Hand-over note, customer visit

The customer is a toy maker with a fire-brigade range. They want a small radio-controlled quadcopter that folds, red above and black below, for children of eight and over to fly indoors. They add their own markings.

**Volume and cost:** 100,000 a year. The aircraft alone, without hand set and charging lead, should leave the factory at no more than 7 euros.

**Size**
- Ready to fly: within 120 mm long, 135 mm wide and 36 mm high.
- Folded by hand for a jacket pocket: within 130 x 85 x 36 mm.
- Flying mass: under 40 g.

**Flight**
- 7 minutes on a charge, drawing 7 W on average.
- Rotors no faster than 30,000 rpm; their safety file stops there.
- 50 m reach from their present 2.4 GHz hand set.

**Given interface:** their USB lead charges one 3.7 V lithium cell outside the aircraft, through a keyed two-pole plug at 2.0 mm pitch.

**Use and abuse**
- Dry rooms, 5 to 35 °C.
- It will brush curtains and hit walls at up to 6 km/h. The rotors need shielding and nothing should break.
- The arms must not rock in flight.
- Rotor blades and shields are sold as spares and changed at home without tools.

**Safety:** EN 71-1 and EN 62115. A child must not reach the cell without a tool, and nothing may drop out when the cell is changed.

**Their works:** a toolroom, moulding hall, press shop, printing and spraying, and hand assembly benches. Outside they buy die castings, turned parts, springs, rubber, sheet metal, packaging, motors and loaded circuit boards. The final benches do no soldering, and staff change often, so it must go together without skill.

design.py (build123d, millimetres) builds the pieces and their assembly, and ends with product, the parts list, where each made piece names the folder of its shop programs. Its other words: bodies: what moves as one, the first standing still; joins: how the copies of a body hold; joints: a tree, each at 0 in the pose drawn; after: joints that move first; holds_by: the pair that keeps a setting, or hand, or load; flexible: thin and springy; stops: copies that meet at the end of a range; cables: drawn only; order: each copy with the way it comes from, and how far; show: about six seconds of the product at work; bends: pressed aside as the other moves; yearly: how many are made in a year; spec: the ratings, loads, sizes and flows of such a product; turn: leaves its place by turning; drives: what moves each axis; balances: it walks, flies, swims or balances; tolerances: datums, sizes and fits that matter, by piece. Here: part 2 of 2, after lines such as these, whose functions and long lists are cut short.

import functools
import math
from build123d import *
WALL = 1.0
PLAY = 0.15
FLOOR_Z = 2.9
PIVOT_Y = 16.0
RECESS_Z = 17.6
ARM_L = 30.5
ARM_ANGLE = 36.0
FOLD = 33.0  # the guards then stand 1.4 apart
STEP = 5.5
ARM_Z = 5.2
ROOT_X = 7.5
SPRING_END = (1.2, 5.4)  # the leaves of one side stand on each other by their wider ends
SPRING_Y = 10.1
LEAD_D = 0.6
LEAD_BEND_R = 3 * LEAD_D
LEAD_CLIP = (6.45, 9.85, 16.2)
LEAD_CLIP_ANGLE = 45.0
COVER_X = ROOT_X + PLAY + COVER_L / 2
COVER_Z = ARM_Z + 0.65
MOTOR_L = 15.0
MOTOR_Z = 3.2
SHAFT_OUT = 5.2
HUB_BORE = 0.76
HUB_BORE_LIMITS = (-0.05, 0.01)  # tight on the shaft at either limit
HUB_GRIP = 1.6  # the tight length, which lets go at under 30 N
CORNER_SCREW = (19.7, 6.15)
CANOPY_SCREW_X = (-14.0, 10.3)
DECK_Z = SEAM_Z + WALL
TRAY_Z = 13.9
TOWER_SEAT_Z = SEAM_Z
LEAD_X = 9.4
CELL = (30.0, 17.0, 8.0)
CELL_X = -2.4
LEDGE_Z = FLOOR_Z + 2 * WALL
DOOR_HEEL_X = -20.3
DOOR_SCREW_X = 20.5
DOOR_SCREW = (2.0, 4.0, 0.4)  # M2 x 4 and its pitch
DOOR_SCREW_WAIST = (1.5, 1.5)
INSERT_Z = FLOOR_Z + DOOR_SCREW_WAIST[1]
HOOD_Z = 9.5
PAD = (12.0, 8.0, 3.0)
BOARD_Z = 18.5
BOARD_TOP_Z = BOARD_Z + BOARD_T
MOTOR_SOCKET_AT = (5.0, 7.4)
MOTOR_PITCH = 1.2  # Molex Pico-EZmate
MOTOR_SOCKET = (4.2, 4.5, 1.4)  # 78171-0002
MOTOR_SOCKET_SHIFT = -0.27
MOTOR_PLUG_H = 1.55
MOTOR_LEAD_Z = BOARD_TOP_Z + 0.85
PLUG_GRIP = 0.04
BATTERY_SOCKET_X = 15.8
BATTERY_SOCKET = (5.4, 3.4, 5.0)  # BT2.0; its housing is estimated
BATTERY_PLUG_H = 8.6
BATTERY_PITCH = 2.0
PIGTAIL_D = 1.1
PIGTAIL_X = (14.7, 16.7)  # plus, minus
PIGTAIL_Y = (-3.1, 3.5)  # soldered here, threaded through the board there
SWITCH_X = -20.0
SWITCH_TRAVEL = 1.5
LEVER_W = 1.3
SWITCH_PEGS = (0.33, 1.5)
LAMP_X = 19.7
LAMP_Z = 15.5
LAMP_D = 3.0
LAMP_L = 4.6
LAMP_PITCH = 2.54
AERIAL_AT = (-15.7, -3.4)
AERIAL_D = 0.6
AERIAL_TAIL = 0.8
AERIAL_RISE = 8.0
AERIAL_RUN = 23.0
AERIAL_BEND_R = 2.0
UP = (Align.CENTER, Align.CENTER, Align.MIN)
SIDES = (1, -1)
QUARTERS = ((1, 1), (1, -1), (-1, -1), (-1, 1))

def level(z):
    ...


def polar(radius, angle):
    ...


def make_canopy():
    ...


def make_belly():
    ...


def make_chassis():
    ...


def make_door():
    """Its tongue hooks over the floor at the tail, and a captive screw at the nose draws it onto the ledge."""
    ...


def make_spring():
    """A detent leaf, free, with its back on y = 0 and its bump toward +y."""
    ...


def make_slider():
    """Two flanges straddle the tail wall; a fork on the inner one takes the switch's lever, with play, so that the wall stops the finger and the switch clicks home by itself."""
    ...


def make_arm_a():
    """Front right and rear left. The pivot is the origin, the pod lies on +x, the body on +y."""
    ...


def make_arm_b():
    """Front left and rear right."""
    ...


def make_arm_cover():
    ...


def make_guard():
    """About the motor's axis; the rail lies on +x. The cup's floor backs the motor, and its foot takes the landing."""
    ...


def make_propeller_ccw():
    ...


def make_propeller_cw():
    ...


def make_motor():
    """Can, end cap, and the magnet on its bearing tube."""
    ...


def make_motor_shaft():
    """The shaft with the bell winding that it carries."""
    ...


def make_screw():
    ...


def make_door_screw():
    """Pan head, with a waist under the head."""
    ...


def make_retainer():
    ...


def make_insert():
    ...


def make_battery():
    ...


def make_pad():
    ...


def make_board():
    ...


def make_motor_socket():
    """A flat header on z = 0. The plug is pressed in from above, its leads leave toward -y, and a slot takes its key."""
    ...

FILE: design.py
def make_motor_plug():
    wide, long, _ = MOTOR_SOCKET
    with BuildPart() as housing:
        with Locations((0, MOTOR_SOCKET_SHIFT, 0.3)):
            Box(wide - 1 + PLUG_GRIP, long - 1 + PLUG_GRIP, MOTOR_PLUG_H - 0.3, align=UP)
            with Locations((0, 0.5 - long / 2, 0)):
                Box(2 * MOTOR_PITCH - 0.1, 1, MOTOR_PLUG_H - 0.3, align=UP)
    return housing.part


def make_battery_socket():
    """A two-pole housing on the pigtail, which enters at z = 0, with a slot for the plug's key."""
    wide, thick, long = BATTERY_SOCKET
    with BuildPart() as housing:
        Box(wide, thick, long, align=UP)
        with Locations((0, 0, 1.2)):
            Box(wide - 1, thick - 1, long, align=UP, mode=Mode.SUBTRACT)
        with Locations((0, thick / 2, 1.8)):
            Box(1.1, 2, long, align=UP, mode=Mode.SUBTRACT)
    return housing.part


def make_battery_plug():
    wide, thick, _ = BATTERY_SOCKET
    with BuildPart() as housing:
        with Locations((0, 0, 1.2)):
            Box(wide - 1 + PLUG_GRIP, thick - 1 + PLUG_GRIP, BATTERY_PLUG_H - 1.2, align=UP)
        with Locations((0, 0, BATTERY_PLUG_H - 0.8)):
            Box(wide, thick - 1, 0.8, align=UP)
        with Locations((0, thick / 2 - 0.5, 2.0)):
            Box(1.0, 1.0, BATTERY_PLUG_H - 2.0, align=UP)
    return housing.part


def make_switch():
    """PCM12 slide switch hanging under z = 0, its lever toward -x."""
    with BuildPart() as switch:
        with Locations((-0.3, 0, -0.7)):
            Box(2.6, 6.7, 1.4)
        with Locations((-1.2, 0, -0.7)):
            Box(1.2, LEVER_W + SWITCH_TRAVEL, 0.9, mode=Mode.SUBTRACT)
        with Locations((-0.4, 0, -0.7)):
            Box(1.3, 3.6 + SWITCH_TRAVEL, 0.9, mode=Mode.SUBTRACT)
        with Locations(*[(-SWITCH_PEGS[0], s * SWITCH_PEGS[1], 0) for s in SIDES]):
            Cylinder(0.4, 0.5, align=UP)
    return switch.part


def make_switch_lever():
    with BuildPart() as lever:
        with Locations((-1.9, 0, -0.7)):
            Box(2.4, LEVER_W, 0.8)
        with Locations((-0.4, 0, -0.7)):
            Box(1.2, 3.6, 0.8)
    return lever.part


def make_lamp():
    """3 mm LED along +x, with its legs bent up into the board."""
    with BuildPart() as lamp:
        with BuildSketch(Plane.XY) as section:
            Polygon((0.9, 0), (0.9 + LAMP_L, 0), (0.9 + LAMP_L, LAMP_D / 2), (1.9, LAMP_D / 2), (1.9, 1.9), (0.9, 1.9), align=None)
            fillet(section.vertices().group_by(Axis.X)[-1].sort_by(Axis.Y)[-1], 1.4)
        revolve(axis=Axis.X)
        for s in SIDES:
            with Locations((0.4, s * LAMP_PITCH / 2, 0)):
                Box(1.3, 0.5, 0.5)
            with Locations((0, s * LAMP_PITCH / 2, 0)):
                Box(0.5, 0.5, BOARD_TOP_Z - LAMP_Z + 0.6, align=UP)
    return lamp.part


def make_aerial():  # a quarter wave at 2.4 GHz
    with BuildPart() as aerial:
        with BuildLine(Plane.XZ):
            FilletPolyline((0, -AERIAL_TAIL), (0, AERIAL_RISE), (AERIAL_RUN, AERIAL_RISE), radius=AERIAL_BEND_R)
        with BuildSketch(level(-AERIAL_TAIL)):
            Circle(AERIAL_D / 2)
        sweep()
    return aerial.part


def arm_place(end, side):
    return Location((0, side * PIVOT_Y, STEP * (end > 0)), 90 - end * 90 + end * side * ARM_ANGLE)


def pod_place(end, side):
    return arm_place(end, side) * Location((ARM_L, 0, 0))


def rotor_place(end, side):
    return pod_place(end, side) * Rotation(0, 0, -end * side * ARM_ANGLE)


def socket_place(end, side):
    return Location((end * MOTOR_SOCKET_AT[0], side * MOTOR_SOCKET_AT[1], BOARD_TOP_Z), end * 90)


def spring_place(end, side):
    return Location((0, side * SPRING_Y, LEDGE_Z + SPRING_END[1] * (1 + end / 2)), 90 - side * 90)


BATTERY_SOCKET_Z = FLOOR_Z + WALL + BATTERY_SOCKET[0] / 2
BATTERY_SOCKET_PLACE = Location(Plane((BATTERY_SOCKET_X, -BATTERY_PLUG_H / 2, BATTERY_SOCKET_Z), (0, 0, 1), (0, 1, 0)))

if __name__ == "__main__":
    arm_a, arm_b, cover, guard = make_arm_a(), make_arm_b(), make_arm_cover(), make_guard()
    prop_cw, prop_ccw, motor, shaft = make_propeller_cw(), make_propeller_ccw(), make_motor(), make_motor_shaft()
    screw, spring, motor_socket, motor_plug = make_screw(), make_spring(), make_motor_socket(), make_motor_plug()
    assembly = Compound(children=[
        Location() * make_belly(),  # Belly-1
        Location() * make_chassis(),  # Chassis-1
        Location() * make_canopy(),  # Canopy-1
        Location() * make_door(),  # Battery door-1
        *[arm_place(*q) * arm_b for q in QUARTERS[::2]],  # Arm B
        *[arm_place(*q) * arm_a for q in QUARTERS[1::2]],  # Arm A
        *[arm_place(*q) * Location((COVER_X, 0, COVER_Z)) * cover for q in QUARTERS],  # Arm cover
        *[pod_place(*q) * guard for q in QUARTERS],  # Guard
        *[spring_place(*q) * spring for q in QUARTERS],  # Detent spring
        *[pod_place(*q) * Location((0, 0, MOTOR_Z)) * motor for q in QUARTERS[::2]],  # Motor CW
        *[pod_place(*q) * Location((0, 0, MOTOR_Z)) * motor for q in QUARTERS[1::2]],  # Motor CCW
        *[pod_place(*q) * Location((0, 0, MOTOR_Z)) * shaft for q in QUARTERS[::2]],  # Motor shaft CW
        *[pod_place(*q) * Location((0, 0, MOTOR_Z)) * shaft for q in QUARTERS[1::2]],  # Motor shaft CCW
        *[rotor_place(*q) * prop_cw for q in QUARTERS[::2]],  # Propeller CW
        *[rotor_place(*q) * prop_ccw for q in QUARTERS[1::2]],  # Propeller CCW
        Location((0, 0, BOARD_Z)) * make_board(),  # Flight board-1
        *[socket_place(*q) * motor_socket for q in QUARTERS],  # Motor socket
        *[socket_place(*q) * motor_plug for q in QUARTERS],  # Motor plug
        BATTERY_SOCKET_PLACE * make_battery_socket(),  # Battery socket-1
        BATTERY_SOCKET_PLACE * make_battery_plug(),  # Battery plug-1
        Location((SWITCH_X, 0, BOARD_Z)) * make_switch(),  # Switch-1
        Location((SWITCH_X, SWITCH_TRAVEL / 2, BOARD_Z)) * make_switch_lever(),  # Switch lever-1
        Location((0, SWITCH_TRAVEL / 2, 0)) * make_slider(),  # Switch slider-1
        Location((LAMP_X, 0, LAMP_Z)) * make_lamp(),  # Nose lamp-1
        Location((*AERIAL_AT, BOARD_Z)) * make_aerial(),  # Aerial-1
        Location((CELL_X, 0, FLOOR_Z + WALL)) * make_battery(),  # Battery-1
        Location((CELL_X, 0, TRAY_Z - PAD[2])) * make_pad(),  # Foam pad-1
        *[Location((0, side * PIVOT_Y, RECESS_Z)) * screw for side in SIDES],  # Screw
        *[Location((end * CORNER_SCREW[0], side * CORNER_SCREW[1], DECK_Z)) * screw for end, side in QUARTERS],  # Screw
        *[Location((x, 0, TOWER_SEAT_Z), (180, 0, 0)) * screw for x in CANOPY_SCREW_X],  # Screw
        Location((DOOR_SCREW_X, 0, INSERT_Z), (180, 0, 0)) * make_insert(),  # Door insert-1
        Location((DOOR_SCREW_X, 0, FLOOR_Z + WALL)) * make_retainer(),  # Retaining washer-1
        Location((DOOR_SCREW_X, 0, FLOOR_Z), (180, 0, 0)) * make_door_screw(),  # Door screw-1
    ])

# Name, end (nose 1), side (left 1), arm, and the hand of motor and propeller. End times side is 1 where the rotor turns clockwise.
STATIONS = (
    ("front left", 1, 1, "Arm B-1", "CW-1"),
    ("front right", 1, -1, "Arm A-1", "CCW-1"),
    ("rear right", -1, -1, "Arm B-2", "CW-2"),
    ("rear left", -1, 1, "Arm A-2", "CCW-2"),
)
MOTOR = "coreless brushed motor 0615, 6 x 15 mm, 3.7 V, 1 A, 0.8 mm shaft in two sintered bronze sleeves"
MOTOR_CW = f"{MOTOR}, clockwise, AWG 28 leads, red (plus) on pin 1 and blue on pin 2"
MOTOR_CCW = f"{MOTOR}, anticlockwise, AWG 28 leads, white (plus) on pin 1 and black on pin 2"
SWITCH = "slide switch PCM12, SPDT, 6 V 0.3 A"
ABOVE, BELOW = [0, 0, 1], [0, 0, -1]


def moulded(folder, material, finish="black plastic"):
    return {"folder": folder, "material": material, "finish": finish}


def bought(name, finish, material, grams):
    return {"bought": name, "finish": finish, "material": material, "grams": grams}


def motor_lead(name, end, side, lane):
    """From the end cap through the guard's duct and the arm, past the pivot, through the pier's clip, and in a loop over the board's edge into the plug."""
    place, inward, gap, bend = arm_place(end, side), -end * side, lane * LEAD_D / 2, LEAD_BEND_R
    x, z = ARM_L - 1, ARM_Z + 2.05
    on_arm = [
        ((x, gap, MOTOR_Z), (0, 0, -1)),
        ((x - bend, gap, MOTOR_Z - bend), (-1, 0, 0)),
        ((x - 2 * bend, gap, MOTOR_Z), (0, 0, 1)),
        ((x - 2 * bend, gap, ARM_Z + 0.6), (0, 0, 1)),
        ((ARM_L - 7, 1.2, ARM_Z + 3 - gap), (-1, 0.02, 0)),
        ((ROOT_X + 1.9, 1.15, z - gap), (-1, -0.08, 0)),
        ((3.8 + bend, 0.3, z - gap), (-1, 0, 0)),
        ((3.8, 2.4, z - gap), (-0.1, 1, 0)),
    ]
    z += STEP * (end > 0)
    clip_x, clip_y, clip_z = Vector(LEAD_CLIP) + Vector(*polar(gap, 90 - LEAD_CLIP_ANGLE), LEAD_D / 2)
    along, y = polar(1, -LEAD_CLIP_ANGLE), MOTOR_SOCKET_AT[1] + lane * MOTOR_PITCH / 2
    riser = [((4.25 + gap, 12.05, height), (0, 0, 1)) for height in (z + bend, clip_z - bend)[: 1 + (end < 0)]]
    in_body = [
        ((4.7, 14.0, z - gap), (-0.2, -1, 0)),
        *riser,
        *[((clip_x + k * along[0], clip_y + k * along[1], clip_z), (*along, 0)) for k in (-1.2, 0.5)],
        ((LEAD_X - bend + 0.2 + gap, 9.22 + gap, clip_z), (1, 0, 0)),
        ((LEAD_X + 0.2 + gap, 9.45 + gap / 2, clip_z + bend), (0, 0.1, 1)),
        ((LEAD_X + 0.2 + gap, 9.65 + gap, MOTOR_LEAD_Z + bend), (0, 0, 1)),
        ((LEAD_X + 1.7, (9.65 + gap + y) / 2, MOTOR_LEAD_Z + 2 * bend), (1, -0.8, 0)),
        ((LEAD_X + 3.2, y, MOTOR_LEAD_Z + bend), (0, 0, -1)),
        ((LEAD_X + 3.2 - bend, y, MOTOR_LEAD_Z), (-1, 0, 0)),
        ((MOTOR_SOCKET_AT[0] - MOTOR_SOCKET_SHIFT + MOTOR_SOCKET[1] / 2, y, MOTOR_LEAD_Z), (-1, 0, 0)),
    ]
    turn = Location((0, 0, 0), place.orientation)
    through = [[f"{name} arm", list((place * Pos(p[0], inward * p[1], p[2])).position), list((turn * Pos(d[0], inward * d[1], d[2])).position)] for p, d in on_arm]
    through += [["body", [end * p[0], side * p[1], p[2]], [end * d[0], side * d[1], d[2]]] for p, d in in_body]
    plus, minus = ("red", "blue") if end * side > 0 else ("white", "black")
    return {"d": LEAD_D, "finish": f"{plus if lane == inward else minus} plastic", "through": through}


def battery_cable(pole, way):
    return {"d": PIGTAIL_D, "finish": f"{'red' if pole < 0 else 'black'} rubber", "through": [["body", *point] for point in way]}


def pigtail(pole):
    """Soldered from above, arched over and threaded down through the board, which takes its pull. The 22 mm below lie in a loop, and let the socket hang clear of the hatch."""
    x, (pad, hole), z = PIGTAIL_X[pole > 0], PIGTAIL_Y, BATTERY_SOCKET_Z + pole * BATTERY_PITCH / 2
    bend, back = (hole - pad) / 2, -BATTERY_PLUG_H / 2
    run = BOARD_Z - bend - 0.2
    return battery_cable(pole, [
        ([x, pad, BOARD_TOP_Z], ABOVE),
        ([x, pad + bend, BOARD_TOP_Z + bend], [0, 1, 0]),
        ([x, hole, BOARD_TOP_Z], BELOW),
        ([x, hole, run + bend], BELOW),
        ([x, hole - bend, run], [0, -1, 0]),
        ([x, back, run], [0, -1, 0]),
        ([x, back - bend, run - bend], BELOW),
        ([x, back - bend, z + bend], BELOW),
        ([BATTERY_SOCKET_X, back, z], [0, 1, 0]),
    ])


def cell_lead(pole):
    """From the cell's taped end over the hood and round into the plug."""
    x, z, back = BATTERY_SOCKET_X + 0.1 - 0.7 * pole, BATTERY_SOCKET_Z + pole * BATTERY_PITCH / 2, BATTERY_PLUG_H / 2
    start, bend = 1.5 * pole - 3, 3 * PIGTAIL_D
    return battery_cable(pole, [
        ([CELL_X + CELL[0] / 2, start, HOOD_Z + WALL + 0.6], [1, 0, 0]),
        ([x, start + bend + 0.3, HOOD_Z + WALL + 1.3], [0, 1, 0.25]),
        ([x, back + 0.5, z + 2 * bend - 0.3 - 0.3 * pole], [0, 1, 0]),
        ([x, back + bend + 0.3, z + bend], BELOW),
        ([BATTERY_SOCKET_X, back, z], [0, -1, 0]),
    ])


def copies(piece, *numbers):
    return [f"{piece}-{k}" for k in numbers or (1, 2, 3, 4)]


def put(names, way, travel):
    return {"put": names, "from": way, "travel": travel}


def all_joints(kind, value):
    return {f"{name} {kind}": value for name, *_ in STATIONS}


NUMBERED = [(k, *station) for k, station in enumerate(STATIONS, 1)]

product = {
    "name": "Folding toy RC quadcopter",
    "yearly": 100000,
    "pieces": {
        "Canopy": moulded("canopy", "ABS", "#d8202a plastic"),
        "Belly": moulded("belly", "ABS"),
        "Chassis": moulded("chassis", "ABS"),
        "Battery door": moulded("battery_door", "ABS"),
        "Switch slider": moulded("switch_slider", "ABS"),
        "Arm A": moulded("arm_a", "PA6"),
        "Arm B": moulded("arm_b", "PA6"),
        "Arm cover": moulded("arm_cover", "PA6"),
        "Guard": moulded("guard", "PA6"),
        "Propeller CW": moulded("propeller_cw", "PP"),
        "Propeller CCW": moulded("propeller_ccw", "PP"),
        "Flight board": {"folder": "flight_board", "material": "FR4", "finish": "#1c6b3c plastic"},
        "Aerial": {"folder": "aerial", "material": "copper", "finish": "copper", "flexible": True},  # the canopy's rib springs its end down
        "Foam pad": {"folder": "foam_pad", "material": "foam", "finish": "dark grey foam"},
        "Detent spring": {"folder": "detent_spring", "material": "stainless spring steel 301", "finish": "stainless steel", "flexible": True},
        # Motor and shaft are one unit. Every socket has plus on pin 1; the motor's hand alone sets the way it turns.
        "Motor CW": bought(MOTOR_CW, "nickel", "steel", 1.4),
        "Motor shaft CW": bought(MOTOR_CW, "steel", "steel", 0.4),
        "Motor CCW": bought(MOTOR_CCW, "nickel", "steel", 1.4),
        "Motor shaft CCW": bought(MOTOR_CCW, "steel", "steel", 0.4),
        # The thermistor works the pack's own cut-off, so it has only two leads.
        "Battery": bought("lithium polymer battery, 8 x 17 x 30 mm over all, 3.7 V 0.3 Ah 25C, with protection board and thermistor", "aluminium", "lithium polymer", 8),
        "Battery socket": bought("battery connector BT2.0, socket on a pigtail, 2 poles at 2.0 mm, 9 A", "white plastic", "PA6", 0.15),
        "Battery plug": bought("battery connector BT2.0, keyed plug on the cell's leads, 9 A", "white plastic", "PA6", 0.15),
        "Motor socket": bought("Molex Pico-EZmate header 78171-0002, 2 poles, 2.5 A", "white plastic", "PA6", 0.03),
        "Motor plug": bought("Molex Pico-EZmate plug 78172-0002, keyed, 2.5 A with AWG 28", "black plastic", "PA6", 0.03),
        "Switch": bought(SWITCH, "steel", "steel", 0.08),
        "Switch lever": bought(SWITCH, "black plastic", "PA6", 0.01),
        "Nose lamp": bought("LED 3 mm, blue, 3 V 20 mA, legs bent", "clear", "epoxy", 0.1),
        "Screw": {"bought": "TAPPING 1.4x6", "finish": "blackened steel"},
        "Door insert": {"bought": "INSERT M2x3"},
        "Retaining washer": {**bought("retaining washer for M2 screws, nylon, 3.5 x 1.6 x 0.4", "white plastic", "PA6", 0.004), "flexible": True},
        "Door screw": {**bought("captive pan head screw M2 x 4, cross recess, waisted shank", "blackened steel", "steel", 0.2),
                       "threads": [{"male": True, "d": DOOR_SCREW[0], "pitch": DOOR_SCREW[2], "from": [0, 0, -DOOR_SCREW_WAIST[1]], "to": [0, 0, -DOOR_SCREW[1]]}]},
    },
    "bodies": {
        "body": ["Belly-1"],
        **{f"{name} arm": [arm, f"Arm cover-{k}", f"Guard-{k}", f"Motor {hand}"] for k, name, _, _, arm, hand in NUMBERED},
        **{f"{name} rotor": [f"Motor shaft {hand}", f"Propeller {hand}"] for name, *_, hand in STATIONS},
        "slider": ["Switch slider-1", "Switch lever-1"],
    },
    "joins": [
        *[[f"{piece}-{k}", arm, "snap"] for k, _, _, _, arm, _ in NUMBERED for piece in ("Guard", "Arm cover")],
        *[[f"Motor {hand}", arm, "press"] for *_, arm, hand in STATIONS],
        *[[f"Propeller {hand}", f"Motor shaft {hand}", "press"] for *_, hand in STATIONS],
        ["Door insert-1", "Belly-1", "press"],  # set hot
        *[[part, "Flight board-1", "solder"] for part in (*copies("Motor socket"), "Switch-1", "Nose lamp-1", "Aerial-1")],
        # The plugs hold by their friction locks and pull out by hand
        *[[f"Motor plug-{k}", f"Motor socket-{k}", "press"] for k, *_ in NUMBERED],
        ["Battery plug-1", "Battery socket-1", "press"],
        ["Foam pad-1", "Chassis-1", "glue"],  # self-adhesive; the cell squeezes it by a third
    ],
    # Folds: 0 is open; the blades are first turned along their arms by hand. Power: 0 is on.
    "joints": [
        *[{"name": f"{name} fold", "type": "hinge", "on": "body", "moves": f"{name} arm", "at": list((arm_place(end, side) * Pos(0, 0, ARM_Z + STEP / 2)).position), "axis": [0, 0, -end * side],
           "range": [0, FOLD], "after": {f"{name} rotor": -ARM_ANGLE}, "holds_by": [f"Detent spring-{k}", arm]} for k, name, end, side, arm, _ in NUMBERED],
        *[{"name": f"{name} rotor", "type": "hinge", "on": f"{name} arm", "moves": f"{name} rotor", "at": list((pod_place(end, side) * Pos(0, 0, MOTOR_Z + MOTOR_L)).position), "axis": [0, 0, -end * side]}
          for name, end, side, _, _ in STATIONS],
        {"name": "power", "type": "slide", "on": "body", "moves": "slider", "at": [SWITCH_X - 1.2, 0, BOARD_Z - 0.7], "axis": [0, -1, 0], "range": [0, SWITCH_TRAVEL], "holds_by": ["Switch lever-1", "Switch-1"]},
    ],
    "stops": [
        *[{"joint": f"{name} fold", "at": at, "between": [arm, "Belly-1"]} for name, _, _, arm, _ in STATIONS for at in (0, FOLD)],
        *[{"joint": "power", "at": at, "between": ["Switch slider-1", "Belly-1"]} for at in (0, SWITCH_TRAVEL)],
    ],
    "bends": [[f"Detent spring-{k}", arm] for k, _, _, _, arm, _ in NUMBERED],
    # Rated is the torque at 1 A; the peak, at 2 A, lasts only while a rotor speeds up.
    "drives": [{"joint": f"{name} rotor", "by": [f"Motor {hand}", f"Motor shaft {hand}"], "rated": 0.0006, "peak": 0.0013, "speed": 162000, "brake": False} for name, *_, hand in STATIONS],
    "balances": True,  # in flight, by its gyro; on the ground it stands on the rear guards' feet and the belly's two
    # Supply
    #   VBAT: 3.7 V from the cell through its leads, the 9 A connector, the pigtail, J5 and the main switch Q5; 1.9 A in the hover, 3 to 3.5 A in bursts of full throttle.
    #   +3V0: 3.0 V, 40 mA, from VBAT through U4, for controller U1, gyro U2 and radio U3.
    # Loads
    #   Front left motor: Q1, shunt R18, J1, red and blue leads. Front right motor: Q2, R19, J2, white and black leads.
    #   Rear right motor: Q3, R20, J3, red and blue leads. Rear left motor: Q4, R21, J4, white and black leads.
    #   Each takes 0.45 A in the hover, about 0.8 A at full throttle, 2 A at its peak and 2.2 A stalled; its plug bears 2.5 A.
    #   U1 reads each shunt. It holds a motor to 2 A and all four to 6 A (the cell gives 7.5).
    #   It caps each motor's drive (duty times VBAT) where an average motor turns its propeller at 27,000 rpm.
    #   It stops them when a rotor is blocked: when one motor has drawn, for 0.3 s, over 0.36 A for each volt of its drive (duty times VBAT).
    #   Gyro (I2C), radio (SPI), aerial, nose lamp and tail light are on the board.
    # The slide switch SW1 carries only Q5's gate current. With it off, motors and logic are parted from the cell. There are no brakes or encoders.
    "cables": [
        *[motor_lead(name, end, side, lane) for name, end, side, _, _ in STATIONS for lane in SIDES],
        *[lead(pole) for lead in (pigtail, cell_lead) for pole in SIDES],
    ],
    "order": [
        {"put": ["Belly-1"]},
        put(["Door insert-1"], BELOW, 6),
        # Nothing is threaded: each motor's leads are laid into the arm's open underside, and the cover shuts them in.
        *[{"group": f"{name} arm", "steps": [{"put": [arm]}, put([f"Motor {hand}", f"Motor shaft {hand}"], BELOW, 22), put([f"Arm cover-{k}"], BELOW, 8)]} for k, name, _, _, arm, hand in NUMBERED],
        *[step for k, name, *_ in NUMBERED[::-1] for step in (put([f"@{name} arm"], ABOVE, 20), put([f"Detent spring-{k}"], ABOVE, 15))],
        put(["Switch slider-1"], ABOVE, 10),
        {"group": "chassis", "steps": [{"put": ["Chassis-1"]}, put(["Foam pad-1"], BELOW, 8)]},
        put(["@chassis"], ABOVE, 20),
        put(copies("Screw", 1, 2, 3, 4, 5, 6), ABOVE, 12),
        {"group": "board", "steps": [
            {"put": ["Flight board-1"]},
            put(["Switch-1", "Switch lever-1"], BELOW, 6),
            put(["Nose lamp-1"], BELOW, 8),
            put([*copies("Motor socket"), "Aerial-1"], ABOVE, 10),
        ]},
        put(["@board"], ABOVE, 20),
        put(copies("Motor plug"), ABOVE, 10),
        put(["Canopy-1"], ABOVE, 20),
        put(copies("Screw", 7, 8), BELOW, 25),
        # Socket and plug hang on their leads. They are mated outside the hatch and laid under the hood.
        {"group": "connector", "steps": [{"put": ["Battery socket-1"]}, put(["Battery plug-1"], [0, 1, 0], 6)]},
        put(["@connector"], BELOW, 12),
        put(["Battery-1"], BELOW, 15),
        # The craft lies on its back. The screw is run through the washer once, and from then on both stay with the door.
        put(["Retaining washer-1"], BELOW, 4),
        {"put": ["Battery door-1"], "turn": {"at": [DOOR_HEEL_X - PLAY, 0, FLOOR_Z + WALL], "axis": [0, 1, 0], "angle": 30}, "path": [[1.8, 0, -1.0], [0, 0, -8]]},
        put(["Door screw-1"], BELOW, 8),
        put(copies("Guard"), BELOW, 30),
        put([f"Propeller {hand}" for *_, hand in STATIONS], ABOVE, 12),
    ],
    "show": [
        {"move": {"power": SWITCH_TRAVEL, **all_joints("rotor", -ARM_ANGLE)}, "seconds": 0.5},
        {"move": all_joints("fold", FOLD), "seconds": 1},
        {"move": all_joints("fold", 0), "seconds": 1},
        {"move": {"power": 0}, "light": True, "seconds": 0.5},
        {"move": all_joints("rotor", 3600), "seconds": 3, "steady": True},
    ],
    # Only its bore holds a propeller on, so the bore is gauged to closer limits than the rest of the moulding.
    "tolerances": {f"Propeller {hand}": {"features": [{"at": [0, 0, MOTOR_Z + MOTOR_L + SHAFT_OUT - HUB_GRIP / 2], "d": HUB_BORE, "size": list(HUB_BORE_LIMITS)}]} for hand in ("CW", "CCW")},
    "spec": {"size": [105, 120, 30], "grams": 34, "volts": 3.7, "watts": 7.0, "run_hours": 0.117, "rpm": 27000, "use": "toy"},
}
